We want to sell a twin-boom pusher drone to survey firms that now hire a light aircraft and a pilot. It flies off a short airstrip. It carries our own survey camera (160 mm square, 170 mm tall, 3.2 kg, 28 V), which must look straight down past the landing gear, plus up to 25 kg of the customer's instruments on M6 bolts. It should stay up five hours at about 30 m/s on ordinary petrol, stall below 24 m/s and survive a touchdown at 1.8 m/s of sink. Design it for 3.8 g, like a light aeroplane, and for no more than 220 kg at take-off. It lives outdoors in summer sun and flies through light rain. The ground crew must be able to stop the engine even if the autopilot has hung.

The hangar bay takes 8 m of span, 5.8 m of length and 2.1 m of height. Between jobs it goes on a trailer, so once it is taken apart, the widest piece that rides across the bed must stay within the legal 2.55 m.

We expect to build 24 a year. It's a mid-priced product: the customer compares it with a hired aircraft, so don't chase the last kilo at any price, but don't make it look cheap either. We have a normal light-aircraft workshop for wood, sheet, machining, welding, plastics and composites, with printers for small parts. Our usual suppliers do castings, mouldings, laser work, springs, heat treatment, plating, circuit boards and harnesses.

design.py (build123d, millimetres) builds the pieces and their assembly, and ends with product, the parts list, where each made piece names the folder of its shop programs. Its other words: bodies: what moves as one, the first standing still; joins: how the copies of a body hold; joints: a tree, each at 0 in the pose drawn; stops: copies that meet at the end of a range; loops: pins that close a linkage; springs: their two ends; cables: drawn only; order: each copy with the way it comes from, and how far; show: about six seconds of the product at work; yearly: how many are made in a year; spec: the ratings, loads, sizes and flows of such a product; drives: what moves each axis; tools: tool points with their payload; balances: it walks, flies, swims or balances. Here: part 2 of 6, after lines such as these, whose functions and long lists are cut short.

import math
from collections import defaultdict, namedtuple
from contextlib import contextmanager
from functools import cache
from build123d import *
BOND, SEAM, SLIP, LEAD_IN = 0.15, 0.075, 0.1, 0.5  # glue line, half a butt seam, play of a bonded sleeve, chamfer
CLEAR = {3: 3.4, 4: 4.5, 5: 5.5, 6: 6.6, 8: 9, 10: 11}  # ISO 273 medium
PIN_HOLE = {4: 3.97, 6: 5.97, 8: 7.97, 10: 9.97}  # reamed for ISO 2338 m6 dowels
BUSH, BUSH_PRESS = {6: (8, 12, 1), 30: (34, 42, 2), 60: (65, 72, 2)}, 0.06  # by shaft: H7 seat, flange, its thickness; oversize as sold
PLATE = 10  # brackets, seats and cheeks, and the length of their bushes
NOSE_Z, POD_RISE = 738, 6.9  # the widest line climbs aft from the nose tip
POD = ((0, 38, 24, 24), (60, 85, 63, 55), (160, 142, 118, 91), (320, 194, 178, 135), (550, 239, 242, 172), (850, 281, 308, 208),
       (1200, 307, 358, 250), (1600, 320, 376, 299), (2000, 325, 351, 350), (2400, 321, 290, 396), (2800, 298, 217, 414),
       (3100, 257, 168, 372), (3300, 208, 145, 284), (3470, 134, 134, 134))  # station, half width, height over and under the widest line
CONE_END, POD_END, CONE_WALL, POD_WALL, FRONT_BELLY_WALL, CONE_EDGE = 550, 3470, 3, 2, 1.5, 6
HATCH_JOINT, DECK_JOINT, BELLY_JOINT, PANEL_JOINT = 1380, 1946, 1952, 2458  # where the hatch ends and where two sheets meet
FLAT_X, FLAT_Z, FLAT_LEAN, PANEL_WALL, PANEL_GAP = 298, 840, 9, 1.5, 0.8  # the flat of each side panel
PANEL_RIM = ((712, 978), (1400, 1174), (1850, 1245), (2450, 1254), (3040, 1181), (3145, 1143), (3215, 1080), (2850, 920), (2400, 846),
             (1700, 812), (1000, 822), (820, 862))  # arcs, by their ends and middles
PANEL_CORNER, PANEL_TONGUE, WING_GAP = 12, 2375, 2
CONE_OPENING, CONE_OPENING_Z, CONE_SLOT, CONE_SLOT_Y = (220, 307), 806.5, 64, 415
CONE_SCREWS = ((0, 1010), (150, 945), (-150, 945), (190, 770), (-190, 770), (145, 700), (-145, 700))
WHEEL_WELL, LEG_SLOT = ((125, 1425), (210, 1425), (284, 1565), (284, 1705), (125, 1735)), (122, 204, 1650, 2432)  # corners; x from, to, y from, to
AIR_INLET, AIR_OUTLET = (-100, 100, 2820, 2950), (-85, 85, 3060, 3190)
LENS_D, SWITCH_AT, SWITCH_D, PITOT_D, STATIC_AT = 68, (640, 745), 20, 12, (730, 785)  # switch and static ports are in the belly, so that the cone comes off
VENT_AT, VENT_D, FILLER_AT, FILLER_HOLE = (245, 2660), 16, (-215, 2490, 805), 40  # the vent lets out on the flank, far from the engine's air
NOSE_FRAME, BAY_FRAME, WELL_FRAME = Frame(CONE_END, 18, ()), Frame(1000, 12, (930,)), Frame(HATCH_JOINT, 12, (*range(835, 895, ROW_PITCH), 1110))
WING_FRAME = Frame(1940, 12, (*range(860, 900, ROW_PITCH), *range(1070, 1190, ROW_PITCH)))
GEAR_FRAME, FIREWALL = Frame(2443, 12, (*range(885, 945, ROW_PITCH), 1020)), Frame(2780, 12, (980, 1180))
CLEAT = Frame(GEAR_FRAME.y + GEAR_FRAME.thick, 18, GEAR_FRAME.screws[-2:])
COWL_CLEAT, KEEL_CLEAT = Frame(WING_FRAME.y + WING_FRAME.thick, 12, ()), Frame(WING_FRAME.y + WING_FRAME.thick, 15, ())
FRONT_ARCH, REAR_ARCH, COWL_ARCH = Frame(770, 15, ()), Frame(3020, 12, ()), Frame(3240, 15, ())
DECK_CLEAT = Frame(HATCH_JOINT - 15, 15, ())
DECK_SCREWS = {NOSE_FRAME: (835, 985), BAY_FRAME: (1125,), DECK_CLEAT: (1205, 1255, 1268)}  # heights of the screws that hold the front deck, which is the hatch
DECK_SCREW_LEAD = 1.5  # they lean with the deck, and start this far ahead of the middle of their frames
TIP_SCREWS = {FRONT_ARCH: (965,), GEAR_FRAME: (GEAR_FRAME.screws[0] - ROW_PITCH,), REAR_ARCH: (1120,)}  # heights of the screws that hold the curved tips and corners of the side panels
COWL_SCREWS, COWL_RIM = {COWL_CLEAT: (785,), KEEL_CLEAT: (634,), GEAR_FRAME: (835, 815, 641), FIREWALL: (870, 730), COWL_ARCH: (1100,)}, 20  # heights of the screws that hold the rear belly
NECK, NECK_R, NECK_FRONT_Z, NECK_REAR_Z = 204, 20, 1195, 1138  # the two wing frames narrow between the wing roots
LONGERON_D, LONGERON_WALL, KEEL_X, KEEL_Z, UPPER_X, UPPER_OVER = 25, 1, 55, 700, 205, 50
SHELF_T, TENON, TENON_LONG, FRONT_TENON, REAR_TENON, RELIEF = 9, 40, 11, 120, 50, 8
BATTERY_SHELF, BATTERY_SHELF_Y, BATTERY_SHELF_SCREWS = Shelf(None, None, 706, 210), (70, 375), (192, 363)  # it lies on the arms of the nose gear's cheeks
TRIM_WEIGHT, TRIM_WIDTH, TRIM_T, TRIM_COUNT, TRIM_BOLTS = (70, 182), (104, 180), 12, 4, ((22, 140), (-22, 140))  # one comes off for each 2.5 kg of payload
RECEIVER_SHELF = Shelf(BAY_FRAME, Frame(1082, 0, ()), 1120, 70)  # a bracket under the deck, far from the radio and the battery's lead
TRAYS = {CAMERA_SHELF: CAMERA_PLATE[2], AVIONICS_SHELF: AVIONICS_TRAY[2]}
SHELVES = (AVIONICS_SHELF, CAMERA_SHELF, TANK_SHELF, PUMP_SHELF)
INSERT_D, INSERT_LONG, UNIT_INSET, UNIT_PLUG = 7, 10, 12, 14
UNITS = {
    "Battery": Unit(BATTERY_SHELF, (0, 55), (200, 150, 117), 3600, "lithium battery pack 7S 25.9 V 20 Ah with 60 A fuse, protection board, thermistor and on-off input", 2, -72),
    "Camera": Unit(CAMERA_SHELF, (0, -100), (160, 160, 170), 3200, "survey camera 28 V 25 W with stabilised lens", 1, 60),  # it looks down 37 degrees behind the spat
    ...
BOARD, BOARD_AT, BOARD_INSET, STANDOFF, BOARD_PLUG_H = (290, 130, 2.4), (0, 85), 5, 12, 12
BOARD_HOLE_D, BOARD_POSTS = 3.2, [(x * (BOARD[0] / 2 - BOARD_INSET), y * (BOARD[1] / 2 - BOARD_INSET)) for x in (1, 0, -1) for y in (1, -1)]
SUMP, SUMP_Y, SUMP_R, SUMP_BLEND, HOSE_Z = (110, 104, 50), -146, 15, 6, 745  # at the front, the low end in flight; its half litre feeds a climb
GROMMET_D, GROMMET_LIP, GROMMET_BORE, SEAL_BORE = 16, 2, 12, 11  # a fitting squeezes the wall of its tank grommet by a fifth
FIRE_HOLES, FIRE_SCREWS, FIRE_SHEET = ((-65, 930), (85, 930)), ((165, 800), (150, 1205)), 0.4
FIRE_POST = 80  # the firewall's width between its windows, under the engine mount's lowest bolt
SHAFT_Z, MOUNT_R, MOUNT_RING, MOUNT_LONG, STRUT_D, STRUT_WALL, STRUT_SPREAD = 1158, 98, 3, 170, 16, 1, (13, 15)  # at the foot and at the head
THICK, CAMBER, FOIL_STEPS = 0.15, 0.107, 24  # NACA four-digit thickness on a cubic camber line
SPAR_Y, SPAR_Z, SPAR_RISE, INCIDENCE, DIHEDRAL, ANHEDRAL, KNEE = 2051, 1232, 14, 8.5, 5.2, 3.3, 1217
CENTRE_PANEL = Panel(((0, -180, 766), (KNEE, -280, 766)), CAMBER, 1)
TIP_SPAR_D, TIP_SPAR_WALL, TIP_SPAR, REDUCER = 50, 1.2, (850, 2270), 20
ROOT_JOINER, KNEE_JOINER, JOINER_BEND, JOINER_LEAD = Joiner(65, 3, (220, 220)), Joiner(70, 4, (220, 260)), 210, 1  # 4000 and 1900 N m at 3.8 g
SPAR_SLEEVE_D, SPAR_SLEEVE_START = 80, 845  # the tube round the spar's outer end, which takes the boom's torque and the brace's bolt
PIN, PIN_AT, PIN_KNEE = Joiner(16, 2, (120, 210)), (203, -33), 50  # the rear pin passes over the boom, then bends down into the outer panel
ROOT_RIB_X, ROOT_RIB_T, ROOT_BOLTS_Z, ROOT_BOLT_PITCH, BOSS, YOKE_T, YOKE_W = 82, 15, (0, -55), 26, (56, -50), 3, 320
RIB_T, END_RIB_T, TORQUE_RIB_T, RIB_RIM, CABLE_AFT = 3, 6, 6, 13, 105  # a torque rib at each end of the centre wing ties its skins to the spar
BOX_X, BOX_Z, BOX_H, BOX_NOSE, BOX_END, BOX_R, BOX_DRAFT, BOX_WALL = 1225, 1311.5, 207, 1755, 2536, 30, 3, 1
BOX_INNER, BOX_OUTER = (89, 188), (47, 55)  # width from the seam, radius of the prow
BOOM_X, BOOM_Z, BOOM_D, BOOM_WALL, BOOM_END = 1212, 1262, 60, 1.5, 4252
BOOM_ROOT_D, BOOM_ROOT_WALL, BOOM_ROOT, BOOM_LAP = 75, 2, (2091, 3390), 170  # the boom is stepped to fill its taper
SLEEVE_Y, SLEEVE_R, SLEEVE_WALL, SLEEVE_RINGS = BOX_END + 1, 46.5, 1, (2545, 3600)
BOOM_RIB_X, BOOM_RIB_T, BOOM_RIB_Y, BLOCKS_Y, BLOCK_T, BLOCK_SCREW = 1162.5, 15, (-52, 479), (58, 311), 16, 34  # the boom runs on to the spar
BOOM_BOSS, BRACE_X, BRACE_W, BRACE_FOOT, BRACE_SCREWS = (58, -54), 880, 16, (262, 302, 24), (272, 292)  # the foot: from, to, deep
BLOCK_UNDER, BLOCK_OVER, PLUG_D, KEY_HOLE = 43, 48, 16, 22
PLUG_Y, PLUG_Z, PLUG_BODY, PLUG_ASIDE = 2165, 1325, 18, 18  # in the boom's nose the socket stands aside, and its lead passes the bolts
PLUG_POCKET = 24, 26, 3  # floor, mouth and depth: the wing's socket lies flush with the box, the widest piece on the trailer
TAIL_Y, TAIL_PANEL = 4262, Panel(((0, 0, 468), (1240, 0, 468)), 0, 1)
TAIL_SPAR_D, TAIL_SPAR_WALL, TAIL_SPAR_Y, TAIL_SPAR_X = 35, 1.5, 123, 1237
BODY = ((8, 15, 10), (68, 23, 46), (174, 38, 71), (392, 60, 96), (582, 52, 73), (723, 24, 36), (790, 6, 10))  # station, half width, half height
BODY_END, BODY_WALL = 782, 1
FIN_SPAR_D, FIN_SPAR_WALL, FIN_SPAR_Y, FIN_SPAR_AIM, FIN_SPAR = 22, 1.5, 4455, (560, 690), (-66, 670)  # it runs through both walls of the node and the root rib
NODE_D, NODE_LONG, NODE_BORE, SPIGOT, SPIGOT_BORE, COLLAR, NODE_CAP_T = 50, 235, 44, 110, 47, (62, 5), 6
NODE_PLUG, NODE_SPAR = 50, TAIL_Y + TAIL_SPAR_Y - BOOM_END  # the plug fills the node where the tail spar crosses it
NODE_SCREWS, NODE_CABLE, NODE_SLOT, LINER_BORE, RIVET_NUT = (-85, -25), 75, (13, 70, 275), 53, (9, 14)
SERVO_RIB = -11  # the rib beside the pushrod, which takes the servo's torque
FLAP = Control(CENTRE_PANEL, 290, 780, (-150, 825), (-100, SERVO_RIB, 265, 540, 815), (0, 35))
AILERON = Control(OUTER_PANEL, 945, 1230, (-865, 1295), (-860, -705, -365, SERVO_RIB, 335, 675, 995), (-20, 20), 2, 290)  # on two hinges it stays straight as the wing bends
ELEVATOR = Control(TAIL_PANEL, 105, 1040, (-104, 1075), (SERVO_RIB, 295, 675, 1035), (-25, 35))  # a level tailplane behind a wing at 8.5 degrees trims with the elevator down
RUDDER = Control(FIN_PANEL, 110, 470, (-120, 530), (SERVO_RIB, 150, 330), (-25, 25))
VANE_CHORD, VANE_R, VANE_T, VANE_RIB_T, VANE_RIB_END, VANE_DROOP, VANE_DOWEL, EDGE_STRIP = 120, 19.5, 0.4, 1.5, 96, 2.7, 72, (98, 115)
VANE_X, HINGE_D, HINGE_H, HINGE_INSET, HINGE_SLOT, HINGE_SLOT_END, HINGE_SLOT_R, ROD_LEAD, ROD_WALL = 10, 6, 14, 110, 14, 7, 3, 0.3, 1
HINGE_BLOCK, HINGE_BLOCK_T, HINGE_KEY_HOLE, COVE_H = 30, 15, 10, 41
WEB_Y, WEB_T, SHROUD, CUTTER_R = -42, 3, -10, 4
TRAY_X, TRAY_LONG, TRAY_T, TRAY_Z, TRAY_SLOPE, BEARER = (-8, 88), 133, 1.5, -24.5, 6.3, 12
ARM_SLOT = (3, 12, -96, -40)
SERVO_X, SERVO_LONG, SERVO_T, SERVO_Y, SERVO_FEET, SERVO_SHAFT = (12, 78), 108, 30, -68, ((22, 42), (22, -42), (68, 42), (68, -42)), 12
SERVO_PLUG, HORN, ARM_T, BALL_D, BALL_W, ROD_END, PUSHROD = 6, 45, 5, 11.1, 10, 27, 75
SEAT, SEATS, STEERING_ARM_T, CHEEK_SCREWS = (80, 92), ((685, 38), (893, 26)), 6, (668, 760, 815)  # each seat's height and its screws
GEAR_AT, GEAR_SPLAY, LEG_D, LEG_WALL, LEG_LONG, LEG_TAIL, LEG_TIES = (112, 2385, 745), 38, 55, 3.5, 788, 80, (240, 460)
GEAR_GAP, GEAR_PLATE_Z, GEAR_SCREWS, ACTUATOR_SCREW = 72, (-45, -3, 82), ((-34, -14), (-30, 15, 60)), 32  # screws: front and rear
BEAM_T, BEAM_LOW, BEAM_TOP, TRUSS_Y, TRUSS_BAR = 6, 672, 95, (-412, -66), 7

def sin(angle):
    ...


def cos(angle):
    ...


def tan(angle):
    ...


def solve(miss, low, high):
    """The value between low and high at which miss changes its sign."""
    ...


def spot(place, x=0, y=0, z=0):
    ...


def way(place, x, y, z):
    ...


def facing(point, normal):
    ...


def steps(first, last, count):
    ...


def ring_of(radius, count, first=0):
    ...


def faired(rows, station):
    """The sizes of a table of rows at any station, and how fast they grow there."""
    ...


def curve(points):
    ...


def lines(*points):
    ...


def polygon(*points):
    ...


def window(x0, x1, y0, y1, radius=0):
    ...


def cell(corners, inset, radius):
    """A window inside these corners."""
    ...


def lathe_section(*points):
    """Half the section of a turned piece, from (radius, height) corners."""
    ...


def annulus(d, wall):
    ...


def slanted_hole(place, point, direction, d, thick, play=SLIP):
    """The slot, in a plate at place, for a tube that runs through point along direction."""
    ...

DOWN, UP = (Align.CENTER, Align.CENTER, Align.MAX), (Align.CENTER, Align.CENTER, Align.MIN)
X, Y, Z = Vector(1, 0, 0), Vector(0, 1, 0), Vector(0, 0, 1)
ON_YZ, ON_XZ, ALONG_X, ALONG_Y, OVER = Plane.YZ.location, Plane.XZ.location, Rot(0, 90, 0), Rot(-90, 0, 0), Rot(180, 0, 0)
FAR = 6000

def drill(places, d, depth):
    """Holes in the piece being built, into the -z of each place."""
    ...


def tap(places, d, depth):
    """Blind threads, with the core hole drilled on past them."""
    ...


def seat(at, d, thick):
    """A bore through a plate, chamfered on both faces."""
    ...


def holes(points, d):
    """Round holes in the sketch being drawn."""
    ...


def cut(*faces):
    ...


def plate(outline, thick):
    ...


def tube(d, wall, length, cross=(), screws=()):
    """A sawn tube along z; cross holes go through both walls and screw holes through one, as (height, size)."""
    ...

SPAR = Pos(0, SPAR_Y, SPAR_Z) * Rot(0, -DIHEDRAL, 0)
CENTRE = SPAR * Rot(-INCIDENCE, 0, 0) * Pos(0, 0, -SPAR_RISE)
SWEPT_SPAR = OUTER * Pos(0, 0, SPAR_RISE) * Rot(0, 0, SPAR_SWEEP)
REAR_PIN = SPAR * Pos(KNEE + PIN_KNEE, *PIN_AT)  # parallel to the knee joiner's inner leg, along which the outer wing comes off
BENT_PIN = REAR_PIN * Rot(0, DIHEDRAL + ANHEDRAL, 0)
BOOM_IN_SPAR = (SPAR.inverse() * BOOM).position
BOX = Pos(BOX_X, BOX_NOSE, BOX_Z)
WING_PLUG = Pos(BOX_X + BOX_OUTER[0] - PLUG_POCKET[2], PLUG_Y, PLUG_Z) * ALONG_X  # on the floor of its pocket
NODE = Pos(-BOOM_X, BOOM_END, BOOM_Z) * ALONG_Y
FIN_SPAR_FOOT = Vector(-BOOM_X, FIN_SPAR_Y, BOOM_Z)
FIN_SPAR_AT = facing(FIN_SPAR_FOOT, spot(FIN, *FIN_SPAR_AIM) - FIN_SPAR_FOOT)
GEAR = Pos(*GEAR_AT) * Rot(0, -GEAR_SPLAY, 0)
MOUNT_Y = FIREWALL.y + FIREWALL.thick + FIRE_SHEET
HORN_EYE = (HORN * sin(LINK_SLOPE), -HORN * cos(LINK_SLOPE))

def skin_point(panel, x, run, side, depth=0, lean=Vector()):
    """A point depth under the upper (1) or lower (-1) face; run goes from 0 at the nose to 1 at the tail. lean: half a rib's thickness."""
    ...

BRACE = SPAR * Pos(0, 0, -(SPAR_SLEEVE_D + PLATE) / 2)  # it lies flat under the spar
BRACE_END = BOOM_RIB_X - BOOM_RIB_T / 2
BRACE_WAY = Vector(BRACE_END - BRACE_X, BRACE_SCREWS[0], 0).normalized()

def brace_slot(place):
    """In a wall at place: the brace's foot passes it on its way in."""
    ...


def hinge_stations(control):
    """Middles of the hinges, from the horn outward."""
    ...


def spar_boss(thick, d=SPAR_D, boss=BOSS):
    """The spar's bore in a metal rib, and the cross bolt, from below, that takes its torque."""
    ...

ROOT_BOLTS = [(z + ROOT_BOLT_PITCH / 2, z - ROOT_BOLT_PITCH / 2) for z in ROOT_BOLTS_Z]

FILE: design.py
def make_boom_rib():
    """It takes the boom's lift and pitch. Side loads go from the front block into the spar, and from the rear one into the brace. Its tongue holds the box's end."""
    (front, rear), (over, under), (first, last), boom = BOOM_RIB_Y, BOOM_BOSS, BLOCKS_Y, BOOM_IN_SPAR.Z
    low, high, heel, brace = boom - BLOCK_UNDER, boom + BLOCK_UNDER + 4, last + BLOCK_T / 2 + 2, (SPAR.inverse() * BRACE).position.Z
    with BuildPart() as part:
        with BuildSketch() as outline:
            Polygon((front, -25), (-24, under), (20, under), (first - BLOCK_T, low), (heel, low), (heel, boom - 6), (rear, boom - 5), (rear, boom + 5), (heel, boom + 6), (heel, high),
                    (BRACE_FOOT[0], high), (25, over), (-24, over), (front, 28), align=None)
            fillet([outline.vertices().sort_by_distance(at)[0] for at in ((20, under), (heel, boom - 6), (heel, boom + 6))], 8)
            foot, crown = (first + 8, low + 4), (PIN_AT[0] - 30, high + 22)
            cut(cell([foot, crown, (first + 8, over - 22)], 6, 12), cell([foot, (PIN_AT[0] + 25, low + 4), (crown[0] - 10, crown[1] - 10)], 6, 9))
            holes([(BRACE_FOOT[0] - 14, boom - 4)], 52)
            holes([*((y, boom + z) for y in BLOCKS_Y for z in (BLOCK_SCREW, -BLOCK_SCREW)), *((y, brace) for y in BRACE_SCREWS)], CLEAR[6])
            holes([PIN_AT], PIN.d + SLIP)
        extrude(amount=BOOM_RIB_T / 2, both=True)
        spar_boss(BOOM_RIB_T, SPAR_SLEEVE_D, BOOM_BOSS)
    return part.part


def make_boom_brace():
    """A diagonal from the boom rib to the spar, so that side loads on the tail don't bend the rib."""
    eye, (first, last, deep) = Vector(BRACE_X, 0), BRACE_FOOT
    heel = Vector(BRACE_END - deep / 2, (first + last) / 2) - BRACE_WAY * 4
    with BuildPart() as part:
        with BuildSketch() as outline:
            with Locations((eye + heel) / 2):
                Rectangle((heel - eye).length, BRACE_W, rotation=X.get_angle(heel - eye))
            with Locations(eye):
                Circle(BRACE_W - 2)
            add(window(BRACE_END - deep, BRACE_END, first, last))
            fillet(outline.vertices().sort_by_distance(eye)[:2], 10)
            fillet([outline.vertices().filter_by_position(Axis.X, BRACE_END - deep - 1, BRACE_END - 1).sort_by_distance(at)[0]
                    for at in ((BRACE_END - deep, (first + last) / 2), (BRACE_END - deep, first - 5))], 6)
            holes([eye], 8)
        extrude(amount=PLATE / 2, both=True)
        tap([facing((BRACE_END, y, 0), X) for y in BRACE_SCREWS], 6, 16)
    return part.part


# ---------------------------------------------------------------- control surfaces

VANE_TAPER = math.degrees(math.asin((VANE_R - VANE_T - SEAM) / VANE_CHORD))
VANE_FLANK = VANE_CHORD * cos(VANE_TAPER)


def vane_section(radius, long=VANE_FLANK):
    """A round nose about the hinge, and two straight flanks."""
    x0, y0 = radius * sin(VANE_TAPER), radius * cos(VANE_TAPER)
    x1, y1 = x0 + long * cos(VANE_TAPER), y0 - long * sin(VANE_TAPER)
    return Face(Wire([Edge.make_three_point_arc((x0, y0), (-radius, 0), (x0, -y0)), *lines((x0, -y0), (x1, -y1), (x1, y1), (x0, y0))]))


def hinge_slots(control):
    return [x - VANE_X - control.length / 2 for x in hinge_stations(control)]


def vane_skin(control):
    """Rolled from one sheet, with a slot through its nose for each hinge."""
    with BuildPart() as part:
        with BuildSketch(Plane.YZ):
            add(vane_section(VANE_R))
            cut(vane_section(VANE_R - VANE_T, VANE_FLANK + 0.3))
        extrude(amount=control.length / 2, both=True)
        with BuildSketch(), Locations(*[(x, HINGE_SLOT_END - VANE_R) for x in hinge_slots(control)]):
            RectangleRounded(HINGE_SLOT, 2 * VANE_R, HINGE_SLOT_R)
        extrude(amount=2 * VANE_R, both=True, mode=Mode.SUBTRACT)
    return part.part


def make_flap_skin():
    return vane_skin(FLAP)


def make_aileron_skin():
    return vane_skin(AILERON)


def make_elevator_skin():
    return vane_skin(ELEVATOR)


def make_rudder_skin():
    return vane_skin(RUDDER)


def edge_strip_section():
    """The wedge that both flanks are bonded to, which closes the section."""
    return [(y, side * round((VANE_R - VANE_T - BOND - y * sin(VANE_TAPER)) / cos(VANE_TAPER), 2)) for side, ends in ((-1, EDGE_STRIP), (1, EDGE_STRIP[::-1])) for y in ends]


def edge_strip(control):
    with BuildPart() as part:
        extrude(polygon(*edge_strip_section()), control.length)
    return part.part


def make_flap_edge_strip():
    return edge_strip(FLAP)


def make_aileron_edge_strip():
    return edge_strip(AILERON)


def make_elevator_edge_strip():
    return edge_strip(ELEVATOR)


def make_rudder_edge_strip():
    return edge_strip(RUDDER)


def make_vane_rib():
    with BuildPart() as part:
        with BuildSketch():
            add(vane_section(VANE_R - VANE_T - BOND, VANE_RIB_END))
            holes([(0, 0)], HINGE_D + SLIP)
            holes([(VANE_DOWEL, 0)], PIN_HOLE[4])
            holes([(20, 0)], 24)
            holes([(44, 0)], 17)
            holes([(61, 0)], 11)
        extrude(amount=VANE_RIB_T / 2, both=True)
    return part.part


def make_horn():
    with BuildPart() as part:
        with BuildSketch():
            add(vane_section(VANE_R, VANE_RIB_END))
            add(polygon((-6, -10), (HORN_EYE[0] - 7, HORN_EYE[1]), (HORN_EYE[0] + 7, HORN_EYE[1]), (22, -10)))
            with Locations(HORN_EYE):
                Circle(7)
            holes([(0, 0)], PIN_HOLE[HINGE_D])
            holes([(VANE_DOWEL, 0)], PIN_HOLE[4])
            holes([HORN_EYE], 5)
            holes([(23, 0)], 18)
            holes([(44, 0)], 15)
        extrude(amount=ARM_T / 2, both=True)
    return part.part


def make_hinge_arm():
    """Its tang goes through the rear web into a block, where one screw from below holds it."""
    with BuildPart() as part:
        with BuildSketch():
            add(window(WEB_Y - HINGE_BLOCK_T, 0, -HINGE_H / 2, HINGE_H / 2))
            Circle(HINGE_H / 2)
        extrude(amount=PLATE / 2, both=True)
        chamfer(part.edges().filter_by(Axis.Z).group_by(Axis.X)[0], 1)
        seat((0, 0), BUSH[HINGE_D][0], PLATE)
        drill([facing((WEB_Y - HINGE_BLOCK_T / 2, -HINGE_H / 2, 0), -Y)], 4, HINGE_H)
    return part.part


def make_hinge_block():
    with BuildPart() as part:
        with BuildSketch():
            Rectangle(HINGE_BLOCK, HINGE_BLOCK)
            RectangleRounded(PLATE + 2 * CUTTER_R, HINGE_H + 2 * SLIP, CUTTER_R, mode=Mode.SUBTRACT)
        extrude(amount=HINGE_BLOCK_T / 2, both=True)
        drill([facing((0, -HINGE_BLOCK / 2, 0), -Y)], CLEAR[4], HINGE_BLOCK / 2)
    return part.part


def make_trailing_rib():
    """It closes the fixed trailing edge beside a control surface."""
    return plate(polygon((WEB_Y + WEB_T, -COVE_H / 2), (0, -16.5), (90, -2.5), (90, 2.5), (0, 16.5), (WEB_Y + WEB_T, COVE_H / 2)), RIB_T)


def hinge_rod(control):
    """Tight in the horn only, so that it can be driven out to change a bush."""
    with BuildPart() as part:
        extrude(annulus(HINGE_D, ROD_WALL), ARM_T + control.length)
        chamfer(part.edges().filter_by(GeomType.CIRCLE).group_by(SortBy.RADIUS)[-1], ROD_LEAD)
    return part.part


def make_flap_rod():
    return hinge_rod(FLAP)


def make_aileron_rod():
    return hinge_rod(AILERON)


def make_elevator_rod():
    return hinge_rod(ELEVATOR)


def make_rudder_rod():
    return hinge_rod(RUDDER)


TRAY_SCREWS = [(x, SERVO_Y + math.copysign((TRAY_LONG - BEARER) / 2, y)) for x, y in SERVO_FEET]


def make_servo_tray():
    """It carries the servo and closes the skin."""
    with BuildSketch() as outline:
        add(window(*TRAY_X, SERVO_Y - TRAY_LONG / 2, SERVO_Y + TRAY_LONG / 2, 3))
        cut(window(*ARM_SLOT, 3))
        holes([*((x, SERVO_Y + y) for x, y in SERVO_FEET), *TRAY_SCREWS], CLEAR[4])
    return plate(outline.sketch, TRAY_T)


def make_tray_bearer():
    """A fork on the side of a rib, with the inserts that the tray is screwed to."""
    front, rear, back = SERVO_Y - TRAY_LONG / 2, SERVO_Y + TRAY_LONG / 2, SERVO_RIB + RIB_T / 2
    with BuildSketch() as outline:
        add(window(back, SERVO_X[1], front, rear, CUTTER_R))
        cut(window(back + BEARER, 2 * SERVO_X[1], front + BEARER, rear - BEARER, CUTTER_R))
        holes(TRAY_SCREWS, INSERT_D + SLIP)
    return plate(outline.sketch, BEARER)


# ---------------------------------------------------------------- boom boxes, booms and the tail's body

def box_section(half, depth, past):
    """One half of the boom box across its length, from past beyond the seam."""
    wide, high = half[0] - depth, BOX_H / 2 - depth
    rim, side = high + past * tan(BOX_DRAFT), high - wide * tan(BOX_DRAFT)
    face = polygon((-past, -rim), (wide, -side), (wide, side), (-past, rim))
    return face.fillet_2d(BOX_R - depth, face.vertices().group_by(Axis.X)[-1])


def box_half(half, depth, longer=0):
    """The solid of one half, on the +x side of its seam: a straight run and a round prow."""
    width, prow = half
    start = math.sqrt(prow ** 2 - (prow - width) ** 2)
    section = Pos(0, start) * ON_XZ * box_section(half, depth, 6)
    with BuildPart() as body:
        extrude(section, BOX_END - BOX_NOSE - start + longer, dir=Y)
        revolve(section, Axis((width - prow, start, 0), -Z), 90)
    return body.part


def box_wall_hole(place, half, outward):
    """Where a line along x of place meets the side wall of a box half, as y and z in the box."""
    point, direction = place.position, way(place, 1, 0, 0)
    hit = point + direction * ((BOX_X + outward * half[0] - point.X) / direction.X) - BOX.position
    return round(hit.Y), round(hit.Z)


def box_openings(half):
    """Holes in the side wall, inside the wing's section."""
    with BuildSketch() as room:
        if half == BOX_INNER:
            y, z = box_wall_hole(SPAR, half, -1)
            with Locations((y, z - 4)):
                SlotOverall(SPAR_SLEEVE_D + 14, SPAR_SLEEVE_D + 4, rotation=90)
            add(brace_slot(BOX * Pos(-half[0], 0, 0) * ON_YZ))
            with Locations((y + CABLE_AFT, z - 15)):
                Circle(15)
        else:
            for place, along, d in ((SWEPT_SPAR, SPAR, KNEE_JOINER.d), (BENT_PIN, REAR_PIN, PIN.d)):
                home, sliding = (Vector(box_wall_hole(at, half, 1)) for at in (place, along))
                with Locations((home + sliding) / 2):
                    Circle(round(d / 2 + (home - sliding).length / 2 + 5))
            with Locations((PLUG_Y - BOX_NOSE, PLUG_Z - BOX_Z)):
                Circle(PLUG_D / 2)
    return room.sketch


def bolt_notches():
    """In the floor of the inner half, for the boom's bolts and for the key to the outer wing's bolt."""
    bolt = spot(SPAR, BOOM_RIB_X, 0, -BOX_H * 0.6)
    x, y = round(BOX_X - bolt.X), SPAR_Y - BOX_NOSE
    return [*(window(-10, 19, y + at - 10, y + at + 10, 8) for at in BLOCKS_Y), window(x - KEY_HOLE / 2, x + KEY_HOLE / 2, y - KEY_HOLE / 2, y + KEY_HOLE / 2, 8)]


def box_shell(half):
    with BuildPart() as part:
        add(box_half(half, 0))
        split(bisect_by=Plane.YZ.offset(SEAM))
        add(box_half(half, BOX_WALL, 10), mode=Mode.SUBTRACT)
        if half == BOX_OUTER:
            floor, mouth, deep = PLUG_POCKET
            with Locations(BOX.inverse() * WING_PLUG * Pos(0, 0, -BOX_WALL)):
                Cone(floor / 2 + BOX_WALL, mouth / 2 + BOX_WALL, deep + BOX_WALL / 2, align=UP)
            with Locations(BOX.inverse() * WING_PLUG):
                Cone(floor / 2, mouth / 2, deep, align=UP, mode=Mode.SUBTRACT)
        extrude(Plane.YZ * box_openings(half), 100, dir=X, mode=Mode.SUBTRACT)
        for notch in bolt_notches() if half == BOX_INNER else ():
            extrude(notch, BOX_H, dir=-Z, mode=Mode.SUBTRACT)
    return part.part


@cache
def make_box_outer_shell_l():
    return box_shell(BOX_OUTER)


@cache
def make_box_inner_shell_r():
    return box_shell(BOX_INNER)


def box_plate(hole, d):
    with BuildPart() as part:
        with BuildSketch():
            add(box_section(BOX_INNER, BOX_WALL + BOND, 0))
            mirror(about=Plane.YZ, mode=Mode.REPLACE)
            add(box_section(BOX_OUTER, BOX_WALL + BOND, 0))
            holes(hole, d)
        extrude(amount=END_RIB_T / 2, both=True)
    return part.part


def make_box_end_plate():
    return box_plate([(BOOM_X - BOX_X, BOOM_Z - BOX_Z)], BOOM_ROOT_D + 3)


def make_box_former():
    return box_plate([(-8, 45), (-8, -45)], 70)


BLOCK_FOOT = BOOM_RIB_X + BOOM_RIB_T / 2 - BOOM_IN_SPAR.X


def make_socket_block():
    with BuildPart() as part:
        with BuildSketch() as outline:
            add(window(BLOCK_FOOT, BLOCK_UNDER, -BLOCK_UNDER, BLOCK_OVER))
            chamfer(outline.vertices().group_by(Axis.X)[-1], 20)
        extrude(amount=BLOCK_T / 2, both=True)
        seat((0, 0), BOOM_ROOT_D + 2 * SLIP, BLOCK_T)
        drill([facing((0, -BLOCK_UNDER, 0), -Y)], 8.1, BLOCK_UNDER)
        drill([facing((0, BLOCK_OVER, 0), Y)], 8, BLOCK_OVER)
        tap([facing((BLOCK_FOOT, z, 0), -X) for z in (BLOCK_SCREW, -BLOCK_SCREW)], 6, 12)
    return part.part


def make_boom_root():
    return tube(BOOM_ROOT_D, BOOM_ROOT_WALL, BOOM_ROOT[1] - BOOM_ROOT[0], [(SPAR_Y + y - BOOM_ROOT[0], 8.1) for y in BLOCKS_Y])


def turned_ring(d, bore, long):
    r, hole, c = d / 2, bore / 2, LEAD_IN
    revolve(lathe_section((hole + c, 0), (r - c, 0), (r, c), (r, long - c), (r - c, long), (hole + c, long), (hole, long - c), (hole, c)), Axis.Z)


def make_boom_reducer():
    with BuildPart() as part:
        turned_ring(BOOM_ROOT_D - 2 * BOOM_ROOT_WALL - 2 * SLIP, BOOM_D + 2 * SLIP, REDUCER)
    return part.part


def make_boom_liner():  # it gives the tail node's spigot a true bore
    with BuildPart() as part:
        turned_ring(BOOM_D - 2 * BOOM_WALL - 2 * SLIP, LINER_BORE, SPIGOT)
        drill([facing((BOOM_D / 2, 0, SPIGOT + y), X) for y in NODE_SCREWS], 6.1, BOOM_D / 2)
    return part.part


def make_node_cap():
    with BuildPart() as part:
        turned_ring(SPIGOT_BORE - SLIP, PLUG_D, NODE_CAP_T)
    return part.part


def make_boom():
    start = BOOM_ROOT[1] - BOOM_LAP
    return tube(BOOM_D, BOOM_WALL, BOOM_END - start, screws=[(BOOM_END + y - start, 6.1) for y in NODE_SCREWS])


def make_plug_ring():  # it holds the socket in the boom's nose
    with BuildSketch() as outline:
        Circle(BOOM_ROOT_D / 2 - BOOM_ROOT_WALL - SLIP)
        holes([(0, -PLUG_ASIDE)], PLUG_D + 2 * SLIP)
    return plate(outline.sketch, END_RIB_T)


def sleeve_radius(y, depth=0):
    last = BOOM_D / 2 + SLIP + SLEEVE_WALL
    return SLEEVE_R + (last - SLEEVE_R) * (y - SLEEVE_Y) / (BOOM_END - SLEEVE_Y) - depth


def sleeve_holes():
    with BuildSketch() as room, Locations(*[(0, BOOM_END + y - SLEEVE_Y) for y in NODE_SCREWS]):
        SlotOverall(24, 17)
    return room.sketch


def sleeve_core():
    """What lies inside a sleeve, carried on past its ends and its parting."""
    long = BOOM_END - SLEEVE_Y
    with BuildPart() as core:
        revolve(polygon((0, -5), *[(sleeve_radius(SLEEVE_Y + y, SLEEVE_WALL), y) for y in (-5, long + 5)], (0, long + 5)), Axis((0, 0, 0), -Y), 180)
        extrude(core.faces().filter_by(Plane.XY), 6, dir=-Z, taper=-3)
    return core.part


def make_upper_sleeve():
    long = BOOM_END - SLEEVE_Y - BOND
    with BuildPart() as part:
        revolve(polygon(*[(sleeve_radius(SLEEVE_Y + y, depth), y) for y, depth in ((0, 0), (long, 0), (long, SLEEVE_WALL), (0, SLEEVE_WALL))]), Axis((0, 0, 0), -Y), 180)
        split(bisect_by=Plane.XY.offset(SEAM))
    return part.part


def make_lower_sleeve():
    with BuildPart() as part:
        add(make_upper_sleeve())
        extrude(sleeve_holes(), SLEEVE_R, mode=Mode.SUBTRACT)
    return part.part


def sleeve_ring(y, boom_d):
    d = 2 * round(sleeve_radius(y + RIB_T / 2, SLEEVE_WALL + SLIP), 2)
    return plate(annulus(d, (d - boom_d) / 2 - SLIP), RIB_T)


def make_front_ring():
    return sleeve_ring(SLEEVE_RINGS[0], BOOM_ROOT_D)


def make_middle_ring():
    return sleeve_ring(SLEEVE_RINGS[1], BOOM_D)


NODE_SCREW_WAY = Vector(-sin(DIHEDRAL), cos(DIHEDRAL), 0)
FIN_PIN = Plane(FIN_SPAR_FOOT, way(FIN_SPAR_AT, 0, 0, 1).cross(Y), way(FIN_SPAR_AT, 0, 0, 1)).location  # z along the fin spar, x along the pin that crosses it in the node


@cache
def make_tail_node_r():
    spigot, body, collar, c = (LINER_BORE - SLIP) / 2, NODE_D / 2, COLLAR[0] / 2, LEAD_IN
    with BuildPart() as part:
        revolve(lathe_section((SPIGOT_BORE / 2 + c, -SPIGOT), (spigot - 1.5, -SPIGOT), (spigot, 1.5 - SPIGOT), (spigot, 0), (collar, 0), (collar, COLLAR[1]), (body, COLLAR[1]),
                              (body, NODE_LONG - c), (body - c, NODE_LONG), (NODE_BORE / 2, NODE_LONG), (NODE_BORE / 2, -10), (SPIGOT_BORE / 2, -10), (SPIGOT_BORE / 2, c - SPIGOT)), Axis.Z)
        drill([facing((body, 0, NODE_SPAR), X)], TAIL_SPAR_D + SLIP, NODE_D)
        drill([NODE.inverse() * FIN_SPAR_AT * Pos(0, 0, NODE_D)], FIN_SPAR_D + SLIP, 2 * NODE_D)
        drill([NODE.inverse() * FIN_PIN * Pos(body, 0, 0) * ALONG_X], PIN_HOLE[6], NODE_D)
        drill([facing((body, 0, NODE_CABLE), X)], GROMMET_D, NODE_D)
        drill([facing(NODE_SCREW_WAY * spigot + Z * z, NODE_SCREW_WAY) for z in NODE_SCREWS], RIVET_NUT[0], spigot)
    return part.part


def make_node_plug():
    """It seats the tail spar right across the node, and a dowel through both fixes the tailplane's incidence."""
    with BuildPart() as part:
        Cylinder((NODE_BORE - SLIP) / 2, NODE_PLUG, align=UP)
        chamfer(part.edges().filter_by(GeomType.CIRCLE), LEAD_IN)
        drill([facing((NODE_BORE / 2, 0, NODE_PLUG / 2), X)], TAIL_SPAR_D + SLIP, NODE_BORE)
        drill([Pos(0, 0, NODE_PLUG)], PIN_HOLE[8], NODE_PLUG)
    return part.part


def tail_body(depth):
    """The upper left quarter of the tail's body: one side of a roof, carried on past its ridge and its parting."""
    sections = []
    for y in steps(BODY[0][0], BODY[-1][0], 14):
        (wide, high, _), (widens, rises, _) = faired(BODY, y)
        pitch = math.degrees(math.atan2(high, wide))
        wide -= depth * math.hypot(1, (widens * sin(pitch) + rises * cos(pitch)) / 2) / sin(pitch)
        sections.append(Wire.make_polygon([(-8, y, (wide + 8) * tan(pitch)), (wide + 4 / tan(pitch), y, -4), (-8, y, -12)]))
    return Solid.make_loft(sections)


@cache
def tail_body_outline():
    edge = [skin_point(TAIL_PANEL, 0, run, 1, -BOND) for run in steps(0.16, 0.999, FOIL_STEPS)]
    edge = [(p.Y, p.Z) for p in edge]
    return Face(Wire([curve(edge), *lines(edge[-1], (edge[-1][0] + 5, SEAM), (BODY_END, SEAM), (BODY_END, 150), (edge[0][0], 150), edge[0])]))


@cache
def make_tail_body_shell_l():
    with BuildPart() as part:
        add(tail_body(0))
        extrude(Plane.YZ.offset(SEAM) * tail_body_outline(), 100, dir=X, mode=Mode.INTERSECT)
        add(tail_body(BODY_WALL), mode=Mode.SUBTRACT)
    return part.part


# ---------------------------------------------------------------- pod

def widest_z(y):
    return NOSE_Z + y * tan(POD_RISE)


def pod_size(y, depth=0):
    """Half width, and height over and under the widest line, depth inside the skin."""
    size, growth = faired(POD, y)
    return [s - depth * math.hypot(1, g + climb) for s, g, climb in zip(size, growth, (0, tan(POD_RISE), -tan(POD_RISE)))]

def half_ellipse(y, side, depth):
    wide, over, under = pod_size(y, depth)
    z, crown = widest_z(y), widest_z(y) + (over if side > 0 else -under)
    return [Edge.make_bezier(*corners, weights=[1, math.sqrt(0.5), 1])
            for corners in (((wide, y, z), (wide, y, crown), (0, y, crown)), ((0, y, crown), (-wide, y, crown), (-wide, y, z)))]


def pod_stations(first, last):
    if first < CONE_END / 2:
        return [first + (last - first) * (k / 10) ** 1.5 for k in range(11)]
    return steps(first, last, round((last - first) / 130))


def pod_body(first, last, depth=0):
    return Solid.make_loft([Wire(half_ellipse(y, 1, depth) + half_ellipse(y, -1, depth)) for y in pod_stations(first, last)])


def pod_half(side, first, last, depth=0):
    """The pod over (1) or under (-1) its widest line, on a skirt with draft."""
    sections = []
    for y in pod_stations(first - 12, last + 12):
        wide, hem = pod_size(y, depth)[0], widest_z((first, last)[side < 0]) - 40 * side
        foot = wide + abs(widest_z(y) - hem) * tan(3)
        sections.append(Wire(half_ellipse(y, side, depth) + lines((-wide, y, widest_z(y)), (-foot, y, hem), (foot, y, hem), (wide, y, widest_z(y)))))
    return Solid.make_loft(sections)


def flat_x(z, depth=0):
    return FLAT_X - (z - FLAT_Z) * tan(FLAT_LEAN) - depth / cos(FLAT_LEAN)


FLAT_OUT = Vector(cos(FLAT_LEAN), 0, sin(FLAT_LEAN))
FLAT = Plane((FLAT_X, 0, FLAT_Z), Y, FLAT_OUT)  # the side panels are drawn on it


def side_x(y, z, depth=0):
    """How far the pod's side stands out at this place."""
    wide, over, under = pod_size(y, depth)
    rise = z - widest_z(y)
    return min(flat_x(z, depth), wide * math.sqrt(1 - (rise / (over if rise > 0 else under)) ** 2))


def pod_side(first, last, depth=0):
    """The pod under its left flat."""
    with BuildPart() as body:
        add(FLAT.to_local_coords(pod_body(first - 12, last + 12, depth)))
        split(bisect_by=Plane.XY.offset(-depth), keep=Keep.BOTTOM)
    return body.part


@cache
def panel_rim():
    """The opening for the side panels, in y and z."""
    rim = PANEL_RIM + PANEL_RIM[:1]
    face = Face(Wire([Edge.make_three_point_arc(*rim[k:k + 3]) for k in range(0, len(PANEL_RIM), 2)]))
    face = face if face.normal_at().Z > 0 else -face
    return face.fillet_2d(PANEL_CORNER, [face.vertices().sort_by(Axis.X)[end] for end in (0, -1)])


@cache
def wing_root():
    """Where the wing passes through the pod's skin, with a gap all round: upper and lower edge in y and z."""
    def outside(x, run, side):
        p = spot(CENTRE, *skin_point(CENTRE_PANEL, x, run, side, -WING_GAP))
        wide, over, _ = pod_size(p.Y)
        return max(math.hypot(p.X / wide, (p.Z - widest_z(p.Y)) / over) - 1, (p.X - flat_x(p.Z)) / wide)

    def point(run, side):
        p = spot(CENTRE, *skin_point(CENTRE_PANEL, solve(lambda x: outside(x, run, side), 60, 300), run, side, -WING_GAP))
        return p.Y, p.Z

    upper, lower = ([point(run, side) for run in steps(0, 1, 14)] for side in (1, -1))
    return upper, [upper[0], *lower[1:]]


def wing_notch():
    upper, lower = wing_root()
    with BuildSketch() as notch:
        add(Face(Wire([curve(upper[::-1] + lower[1:]), *lines(lower[-1], upper[-1])])))
        with Locations((Vector(upper[-1]) + Vector(lower[-1])) / 2):
            Circle(CUTTER_R + 1)
    return notch.sketch


def beside_widest(side, first, last):
    return polygon((first, widest_z(first) + side * SEAM), (last, widest_z(last) + side * SEAM), (last, NOSE_Z + side * 800), (first, NOSE_Z + side * 800))


DECKS = (CONE_END + 2 * SEAM, HATCH_JOINT - SEAM), (HATCH_JOINT + SEAM, DECK_JOINT - SEAM), (DECK_JOINT + SEAM, POD_END)
BELLIES = (CONE_END + 2 * SEAM, BELLY_JOINT - SEAM), (BELLY_JOINT + SEAM, POD_END)
PANELS = (PANEL_RIM[0][0], PANEL_JOINT), (PANEL_TONGUE, POD_END - 200)


@cache
def shell_outline(side, ends):
    """What is left of a deck or a belly, seen from the side."""
    with BuildSketch() as outline:
        add(beside_widest(side, *ends))
        cut(panel_rim())
        if side > 0:
            nose_y, nose_z = wing_root()[0][0]
            cut(wing_notch(), window(nose_y - 5, nose_y + 40, nose_z - 60, nose_z + 6, CUTTER_R + 1.5))
    return outline.sketch.faces().sort_by(SortBy.AREA)[-1]


@cache
def panel_outline(ends):
    with BuildSketch() as outline:
        add(panel_rim())
        offset(amount=-PANEL_GAP)
        cut(wing_notch(), window(PANEL_JOINT - PANEL_GAP / 2, PANEL_JOINT + PANEL_GAP / 2, 0, NECK_FRONT_Z), window(SPAR_Y + 200, PANEL_TONGUE, NECK_FRONT_Z + 15, 2000))
    edges = []
    for edge in outline.sketch.faces().sort_by(Axis.X)[PANELS.index(ends)].edges():
        points = [FLAT.to_local_coords(Vector(side_x(p.X, p.Y, PANEL_WALL / 2), p.X, p.Y)) for p in edge.positions(steps(0, 1, 4 + int(edge.length / 40)))]
        edges.append(Edge.make_spline([(p.X, p.Y) for p in points]))
    return Face(Wire(edges))


@cache
def belly_openings(ends, hand=1):
    """In the left half, or in what mirrors into the right one."""
    with BuildSketch() as room:
        add(window(*LEG_SLOT, 25))
        if ends == BELLIES[0]:
            add(cell(WHEEL_WELL, 0, 35))
            with Locations((0, unit_place("Camera").position.Y)):
                Circle(LENS_D / 2 + 3)
        else:
            add([window(*AIR_INLET, 40), window(*AIR_OUTLET, 40)])
            if hand < 0:
                with Locations((-FILLER_AT[0], FILLER_AT[1])):
                    Circle(FILLER_HOLE / 2)
    return room.sketch


def deck(ends):
    with BuildPart() as part:
        add(pod_half(1, *ends))
        extrude(Plane.YZ * shell_outline(1, ends), 400, both=True, mode=Mode.INTERSECT)
        add(pod_half(1, *ends, POD_WALL), mode=Mode.SUBTRACT)
    return part.part


def make_front_deck():
    with BuildPart() as part:
        add(deck(DECKS[0]))
        drill([facing(*(Vector(hand * v.X, v.Y, v.Z) for v in (at.position, way(at, 0, 0, 1)))) for at in cowl_screws(DECK_SCREWS, -1, DECK_SCREWS) for hand in (1, -1)],
              CLEAR[4], POD_WALL + 2)
    return part.part


def make_middle_deck():
    return deck(DECKS[1])


def make_rear_deck():
    return deck(DECKS[2])


def on_skin(y, z):
    """Square to the pod's left side."""
    def skin(y, z):
        return Vector(side_x(y, z), y, z)

    return facing(skin(y, z), (skin(y + 1, z) - skin(y - 1, z)).cross(skin(y, z + 1) - skin(y, z - 1)))


def cowl_screws(frames, depth=0, heights=COWL_SCREWS):
    ahead = DECK_SCREW_LEAD * (heights is DECK_SCREWS)
    return [on_skin(frame.y + frame.thick / 2 - ahead, z) * Pos(0, 0, -depth) for frame in frames for z in heights.get(frame, ())]


STATIC_PORT, SWITCH_PORT = on_skin(*STATIC_AT), on_skin(*SWITCH_AT)


def belly_wall(y):
    return FRONT_BELLY_WALL if y < BELLY_JOINT else POD_WALL


def belly(ends, hand=1):
    """The left half, or what mirrors into the right one."""
    with BuildPart() as part:
        add(pod_half(-1, *ends))
        extrude(Plane.YZ.offset(SEAM) * shell_outline(-1, ends), 400, dir=X, mode=Mode.INTERSECT)
        add(pod_half(-1, *ends, belly_wall(ends[0])), mode=Mode.SUBTRACT)
        extrude(belly_openings(ends, hand), 900, dir=Z, mode=Mode.SUBTRACT)
        if ends == BELLIES[0]:
            drill([STATIC_PORT * Pos(0, 0, 1)], PITOT_D, FRONT_BELLY_WALL + 3)
            if hand < 0:
                drill([SWITCH_PORT * Pos(0, 0, 1)], SWITCH_D, FRONT_BELLY_WALL + 3)
        else:
            drill(cowl_screws(COWL_SCREWS, -1), CLEAR[4], POD_WALL + 2)
            if hand > 0:
                drill([Pos(*VENT_AT, 900)], VENT_D, 900)
    return part.part


def make_front_belly_l():
    return belly(BELLIES[0])


def make_rear_belly_l():
    return belly(BELLIES[1])


PANEL_FRAMES = dict(zip(PANELS, ((FRONT_ARCH, BAY_FRAME, WELL_FRAME, WING_FRAME, GEAR_FRAME), (CLEAT, FIREWALL, REAR_ARCH))))


def panel_screws(frames, depth=0):
    return [facing((flat_x(z), frame.y + frame.thick / 2, z), FLAT_OUT) * Pos(0, 0, -depth) for frame in frames for z in frame.screws] + cowl_screws(frames, depth, TIP_SCREWS)


def side_panel(ends):
    with BuildPart() as part:
        add(pod_side(*ends))
        extrude(panel_outline(ends), 150, both=True, mode=Mode.INTERSECT)
        add(pod_side(*ends, PANEL_WALL), mode=Mode.SUBTRACT)
        drill([FLAT.location.inverse() * at for at in panel_screws(PANEL_FRAMES[ends], -1)], CLEAR[4], PANEL_WALL + 2)
    return part.part


@cache
def make_front_side_panel_l():
    return side_panel(PANELS[0])


@cache
def make_rear_side_panel_l():
    return side_panel(PANELS[1])


def cone_body(depth=0):
    with BuildPart() as body:
        add(pod_body(depth, CONE_END - depth, depth))
        ends = body.faces().filter_by(GeomType.PLANE).sort_by(Axis.Y)
        fillet(ends[0].edges() + ends[-1].edges(), CONE_EDGE - depth)
    return body.part


def cone_rear_opening():
    with BuildSketch() as room:
        with Locations((0, CONE_OPENING_Z)):
            RectangleRounded(*CONE_OPENING, 30)
    return room.sketch


def cone_leg_slot():
    return window(-CONE_SLOT / 2, CONE_SLOT / 2, CONE_SLOT_Y, CONE_END + 60, CONE_SLOT / 2 - 2)


def make_nose_cone():
    with BuildPart() as part:
        add(cone_body())
        add(cone_body(CONE_WALL), mode=Mode.SUBTRACT)
        extrude(Pos(0, CONE_END + 1) * ON_XZ * cone_rear_opening(), CONE_EDGE + 3, dir=-Y, mode=Mode.SUBTRACT)
        extrude(cone_leg_slot(), NOSE_Z, dir=Z, mode=Mode.SUBTRACT)
        drill([facing((x, CONE_END, z), Y) for x, z in CONE_SCREWS], INSERT_D, CONE_WALL + 0.5)
        drill([facing((0, 0, NOSE_Z), -Y)], PITOT_D, CONE_WALL + 0.5)
    return part.part


# ---------------------------------------------------------------- frames, shelves and tank

LONGERON = Pos(UPPER_X, 0, NOSE_Z + UPPER_OVER) * Rot(POD_RISE, 0, 0)
GEAR_PLATES_X = (GEAR_GAP + PLATE) / 2, -(GEAR_GAP + PLATE) / 2
GEAR_BOLTS = [[(p.X, p.Z) for p in (spot(GEAR, x, 0, z) for x in GEAR_PLATES_X for z in row)] for row in GEAR_SCREWS]
WING_BOLTS = [[(p.X, p.Z) for p in (spot(SPAR, ROOT_RIB_X, 0, z) for z in pair)] for pair in ROOT_BOLTS]
CHEEK_X = (SEAT[0] + PLATE) / 2


def frame_place(frame):
    return Pos(0, frame.y + frame.thick / 2, 0) * ON_XZ


def both_hands(points):
    return [(hand * x, z) for x, z in points for hand in (1, -1)]


def frame_section(y, gap=BOND, belly=POD_WALL):
    upper, lower = half_ellipse(y, 1, POD_WALL + gap), half_ellipse(y, -1, belly + gap)
    if belly < POD_WALL:  # a ramp leads from the deck's wall to the belly's
        lower = [lower[0].trim(0.1, 1), lower[1].trim(0, 0.9)]
        lower += lines(upper[0] @ 0, lower[0] @ 0) + lines(upper[1] @ 1, lower[1] @ 1)
    section = Plane.XZ.to_local_coords(Pos(0, -y) * Face(Wire(upper + lower)))
    return section if section.normal_at().Z > 0 else -section


def between_flats(depth):
    return polygon(*[(hand * flat_x(z, depth), z) for hand, z in ((1, 500), (1, 1500), (-1, 1500), (-1, 500))])


@cache
def frame_outline(frame):
    """The largest square-edged plate that stands in the pod at this station."""
    gap, wall = SLIP if frame == GEAR_FRAME else BOND, belly_wall(frame.y)
    with BuildSketch() as outline:
        add(frame_section(frame.y, gap, wall))
        add(frame_section(frame.y + frame.thick, gap, wall), mode=Mode.INTERSECT)
        add(between_flats(PANEL_WALL + 0.02), mode=Mode.INTERSECT)
    return outline.sketch


def mortises(frame):
    for shelf in SHELVES:
        for end, x in ((shelf.front, FRONT_TENON), (shelf.rear, REAR_TENON)):
            if end == frame:
                with Locations(*both_hands([(x, shelf.z + SHELF_T / 2)])):
                    SlotOverall(TENON + SHELF_T + 2 * SLIP, SHELF_T + 2 * SLIP, mode=Mode.SUBTRACT)


def skin_inserts(frame, sunk=0):
    """Where the side panel, the rear belly and the front deck are screwed to this frame, on the left."""
    return panel_screws([frame], PANEL_WALL + sunk) + cowl_screws([frame], POD_WALL + sunk) + cowl_screws([frame], POD_WALL + sunk, DECK_SCREWS)


def insert_holes(frame, hands=(1, -1)):
    for place in skin_inserts(frame):
        local = frame_place(frame).inverse() * place
        drill([facing(*((hand * v.X, v.Y, v.Z) for v in (local.position, way(local, 0, 0, 1)))) for hand in hands], INSERT_D + SLIP, INSERT_LONG + 2)


def pod_frame(frame, windows, bolts=()):
    """windows: faces to cut out; bolts: (points, hole size)."""
    with BuildPart() as part:
        with BuildSketch(Plane.XY.offset(-frame.thick / 2)):
            add(frame_outline(frame))
            cut(*windows, *(slanted_hole(frame_place(frame), (Pos(shift) * LONGERON).position, way(LONGERON, 0, 1, 0), LONGERON_D, frame.thick)
                            for shift in ((0, 0, 0), (-2 * UPPER_X, 0, 0))))
            if frame != FIREWALL:
                holes(both_hands([(KEEL_X, KEEL_Z)]), LONGERON_D + 2 * SLIP)
            mortises(frame)
            for points, d in bolts:
                holes(points, d)
        extrude(amount=frame.thick)
        insert_holes(frame)
    return part.part


def wing_notches(z):
    return [window(NECK / 2, 500, z, 1500, NECK_R), window(-500, -NECK / 2, z, 1500, NECK_R)]


GEAR_IN_FRAME = Pos(GEAR_AT[0], GEAR_AT[2]) * Rot(0, 0, GEAR_SPLAY)


def leg_notches(low=-300, high=LEG_D, play=3, radius=LEG_D / 2 + 2):
    notch = GEAR_IN_FRAME * window(-LEG_D / 2 - play, LEG_D / 2 + play, low, high, radius)
    return [notch, notch.mirror(Plane.YZ)]


def arched_window(*half):
    """Between the upper longerons, from its left half's corners."""
    return cell([*half, *[(-x, z) for x, z in half[::-1]]], 0, 40)


def make_nose_frame():
    return pod_frame(NOSE_FRAME, [window(-125, 125, 845, 985, 65), window(-26, 26, 752, 822, 20), *(window(x - 42, x + 42, 755, 825, 30) for x in (112, -112))],
                     [(CONE_SCREWS, CLEAR[5]), (both_hands([(CHEEK_X, z) for z in CHEEK_SCREWS]), CLEAR[6]), (both_hands([(165, 900), (103, 692)]), 40)])


def bracket_mortise(x, z):
    with BuildSketch() as mortise, Locations((x, z + SHELF_T / 2)):
        SlotOverall(TENON / 2 + SHELF_T + 2 * SLIP, SHELF_T + 2 * SLIP)
    return mortise.sketch


def make_bay_frame():
    return pod_frame(BAY_FRAME, [arched_window((180, 750), (180, 1070), (90, 1108)), bracket_mortise(0, RECEIVER_SHELF.z)],
                     [([(0, 680)], 56), (both_hands([(232, 830)]), 76), (both_hands([(218, 975)]), 50), (both_hands([(50, 1145), (110, 690), (205, 755)]), 40)])


SPLASH_TOP = 1090


def make_well_frame():
    return pod_frame(WELL_FRAME, [arched_window((180, 750), (180, 1165), (70, 1240))],
                     [([(0, 680)], 60), (both_hands([(235, 830)]), 80), (both_hands([(222, 1025), (118, 705)]), 56), (both_hands([(246, 918), (212, 1085), (192, 742)]), 40)])


def make_splash_shield():
    """It shuts the wheel bay off from the avionics; the harness passes over it."""
    with BuildSketch() as outline:
        add(frame_section(WELL_FRAME.y + WELL_FRAME.thick, 20))
        add(between_flats(22), mode=Mode.INTERSECT)
        add(window(-FAR, FAR, 0, SPLASH_TOP), mode=Mode.INTERSECT)
        holes(both_hands([(KEEL_X, KEEL_Z), (UPPER_X, NOSE_Z + UPPER_OVER + (WELL_FRAME.y + WELL_FRAME.thick) * tan(POD_RISE))]), LONGERON_D + 1)
    return plate(outline.sketch, FIRE_SHEET)


YOKE_WINDOWS = (window(-52, 52, 1130, 1195, 25), window(-30, 30, 1120, 1178, 25))


def make_wing_frame():
    return pod_frame(WING_FRAME, [window(-178, 178, 895, 1085, 60), window(-40, 40, 735, 845, 35), YOKE_WINDOWS[0], *leg_notches(), *wing_notches(NECK_FRONT_Z)],
                     [(both_hands(GEAR_BOLTS[0]), CLEAR[6]), (both_hands(WING_BOLTS[0]), 8.1), ([(0, 1262)], 70), (both_hands([(215, 825)]), 70), (both_hands([(232, 945)]), 60), (both_hands([(198, 1135)]), 36)])


def make_gear_frame():
    return pod_frame(GEAR_FRAME, [window(-215, 215, 895, 1045, 60), YOKE_WINDOWS[1], bracket_mortise(FILLER_AT[0], FILLER_AT[2]), *leg_notches(high=LEG_TAIL), *wing_notches(NECK_REAR_Z)],
                     [(both_hands(GEAR_BOLTS[1]), CLEAR[6]), (both_hands(WING_BOLTS[1]), 8.1), ([(0, 1255)], 70), ([(0, HOSE_Z)], 56), ([(215, 815)], 70)])


def yoke(number, low, notch):
    """Bonded to a wing frame, it takes the wing's bolts and ties the left pair to the right. Its shoulders back the roots of the frame's neck."""
    (_, top), half = WING_BOLTS[number][0], NECK / 2 - 1
    with BuildSketch() as outline:
        add([window(-half, half, low, top + 16, 12), window(-YOKE_W / 2, YOKE_W / 2, low, notch - 1, 12)])
        fillet([outline.vertices().sort_by_distance(at)[0] for at in both_hands([(half, notch - 1)])], NECK_R)
        cut(YOKE_WINDOWS[number])
        holes(both_hands(WING_BOLTS[number]), 8.1)
    return plate(outline.sketch, YOKE_T)


def make_front_yoke():
    return yoke(0, 1110, NECK_FRONT_Z)


def make_rear_yoke():
    return yoke(1, 1082, NECK_REAR_Z)


def bracket(width, front, rear, bolts, d):
    """A small shelf with one tenon, which goes into the frame in front of it."""
    with BuildSketch() as outline:
        add([window(-width / 2, width / 2, front, rear), window(-TENON / 4, TENON / 4, front - TENON_LONG, front)])
        holes(both_hands([((TENON / 2 + RELIEF) / 2, front)]), RELIEF)
        holes(bolts, d)
    return plate(outline.sketch, SHELF_T)


def make_filler_bracket():
    return bracket(44, GEAR_FRAME.y + GEAR_FRAME.thick - FILLER_AT[1], 20, [(0, 0)], PLUG_D + 2 * SLIP)


def make_receiver_bracket():
    front, rear = shelf_ends(RECEIVER_SHELF)
    return bracket(RECEIVER_SHELF.width, (front - rear) / 2, (rear - front) / 2, unit_screws(UNITS["Satellite receiver"]), CLEAR[4])


def make_gear_beam():
    """It leads the bending moment of one main leg over to the other. Its notches are open, so that each leg drops out with its plates."""
    side, foot = GEAR_GAP / 2 + PLATE + 8, GEAR_PLATE_Z[0]
    half = [(KEEL_X, BEAM_LOW), *((p.X, p.Y) for p in (spot(GEAR_IN_FRAME, *at) for at in ((-side, foot), (side, foot), (side, BEAM_TOP))))]
    with BuildSketch() as outline:
        add(polygon(*half, *[(-x, z) for x, z in half[::-1]]))
        cut(*leg_notches(high=76, play=2, radius=10))
        holes(both_hands(GEAR_BOLTS[1]), 6.1)
        holes(both_hands([(KEEL_X, KEEL_Z)]), LONGERON_D + 2)
        holes([(0, HOSE_Z)], 56)
    return plate(outline.sketch, BEAM_T)


MOUNT_BOLTS = [(x, SHAFT_Z + z) for x, z in ring_of(MOUNT_R, 4)]


def make_firewall():
    return pod_frame(FIREWALL, [window(-140, 140, 695, 850, 70), window(FIRE_POST / 2, 240, 892, 1038, 35), window(-240, -FIRE_POST / 2, 892, 1038, 35)],
                     [(MOUNT_BOLTS, CLEAR[8]), ([(0, SHAFT_Z)], 140), (both_hands([(152, 1093)]), 70), (both_hands([(190, 848), (98, 1228)]), 56), (both_hands(FIRE_SCREWS), INSERT_D + SLIP)])


def make_fire_shield():
    with BuildPart() as part:
        with BuildSketch(Plane.XY.offset(-FIRE_SHEET / 2)):
            add(frame_section(MOUNT_Y, 0.5))
            add(between_flats(PANEL_WALL + 0.5), mode=Mode.INTERSECT)
            holes(MOUNT_BOLTS, CLEAR[8])
            holes(both_hands(FIRE_SCREWS), CLEAR[4])
            holes(FIRE_HOLES, GROMMET_D)
        extrude(amount=FIRE_SHEET)
    return part.part


def make_panel_cleat():
    low, high = CLEAT.screws[0] - 20, CLEAT.screws[1] + 20
    with BuildPart() as part:
        extrude(polygon(*[(flat_x(z, depth), z) for z, depth in ((low, PANEL_WALL + 0.02), (high, PANEL_WALL + 0.02), (high, 45), (low, 45))]), CLEAT.thick / 2, both=True)
        insert_holes(CLEAT, (1,))
    return part.part


def cowl_rim(frame, kept, hands):
    """A length of rim under the skin, with inserts for the rear belly or a side panel."""
    with BuildPart() as part:
        with BuildSketch(Plane.XY.offset(-frame.thick / 2)):
            add(frame_outline(frame))
            cut(frame_section(frame.y + frame.thick, COWL_RIM))
            add(kept, mode=Mode.INTERSECT)
        extrude(amount=frame.thick)
        insert_holes(frame, hands)
    return part.part


@cache
def make_cowl_cleat_l():
    z = COWL_SCREWS[COWL_CLEAT][0]
    return cowl_rim(COWL_CLEAT, window(205, FAR, z - 35, z + 25), (1,))


def make_keel_cleat():
    return cowl_rim(KEEL_CLEAT, window(-90, 90, 0, KEEL_Z), (1, -1))


def make_deck_cleat():
    return arch(DECK_CLEAT, min(DECK_SCREWS[DECK_CLEAT]))


def arch(frame, z):
    return cowl_rim(frame, window(-FAR, FAR, z - 20, FAR), (1, -1))


def make_front_arch():
    return arch(FRONT_ARCH, *TIP_SCREWS[FRONT_ARCH])


def make_rear_arch():
    return arch(REAR_ARCH, *TIP_SCREWS[REAR_ARCH])


def make_cowl_arch():
    return arch(COWL_ARCH, *COWL_SCREWS[COWL_ARCH])


def shelf_ends(shelf):
    return (shelf.front.y + shelf.front.thick, shelf.rear.y) if shelf.front else BATTERY_SHELF_Y


def shelf_place(shelf):
    """The middle of its top face."""
    return Pos(0, sum(shelf_ends(shelf)) / 2, shelf.z + SHELF_T)


def unit_place(name):
    return shelf_place(UNITS[name].shelf) * Pos(*UNITS[name].at, TRAYS.get(UNITS[name].shelf, 0))


def corners(size, inset):
    return [(x * (size[0] / 2 - inset), y * (size[1] / 2 - inset)) for x in (1, -1) for y in (1, -1)]


def unit_screws(unit):
    return corners(unit.size, UNIT_INSET)


def shelf_board(shelf, windows=(), bolts=()):
    half = (shelf_ends(shelf)[1] - shelf_ends(shelf)[0]) / 2
    with BuildPart() as part:
        with BuildSketch(Plane.XY.offset(-SHELF_T)):
            Rectangle(shelf.width, 2 * half)
            for x, end in ((FRONT_TENON, -1), (REAR_TENON, 1)):
                with Locations(*both_hands([(x, end * half)])):
                    Rectangle(TENON, 2 * TENON_LONG)
                holes(both_hands([(x + edge * (TENON + RELIEF) / 2, end * half) for edge in (1, -1)]), RELIEF)
            for unit in UNITS.values():
                if unit.shelf == shelf:  # under a tray, only the heads lie in the shelf
                    holes([(unit.at[0] + x, unit.at[1] + y) for x, y in unit_screws(unit)], 10 if shelf in TRAYS else CLEAR[4])
            cut(*windows)
            for points, d in bolts:
                holes(points, d)
        extrude(amount=SHELF_T)
    return part.part


BOARD_HOLES = [(BOARD_AT[0] + x, BOARD_AT[1] + y) for x, y in BOARD_POSTS]


def make_battery_shelf():
    (front, rear), half, battery = BATTERY_SHELF_Y, BATTERY_SHELF.width / 2, unit_place("Battery").position.Y
    side = [(TRIM_WIDTH[0] / 2 - 8, front), (half, battery - UNITS["Battery"].size[1] / 2), (half, rear)]
    with BuildSketch() as outline:
        add(polygon(*side, *[(-x, y) for x, y in side[::-1]]))
        cut(window(-30, 30, battery - 55, battery + 55, 25))
        holes([(x, battery + y) for x, y in unit_screws(UNITS["Battery"])], CLEAR[4])
        holes(both_hands([(CHEEK_X, y) for y in BATTERY_SHELF_SCREWS]), CLEAR[5])
        holes(TRIM_BOLTS, CLEAR[8])
    return plate(outline.sketch, SHELF_T)
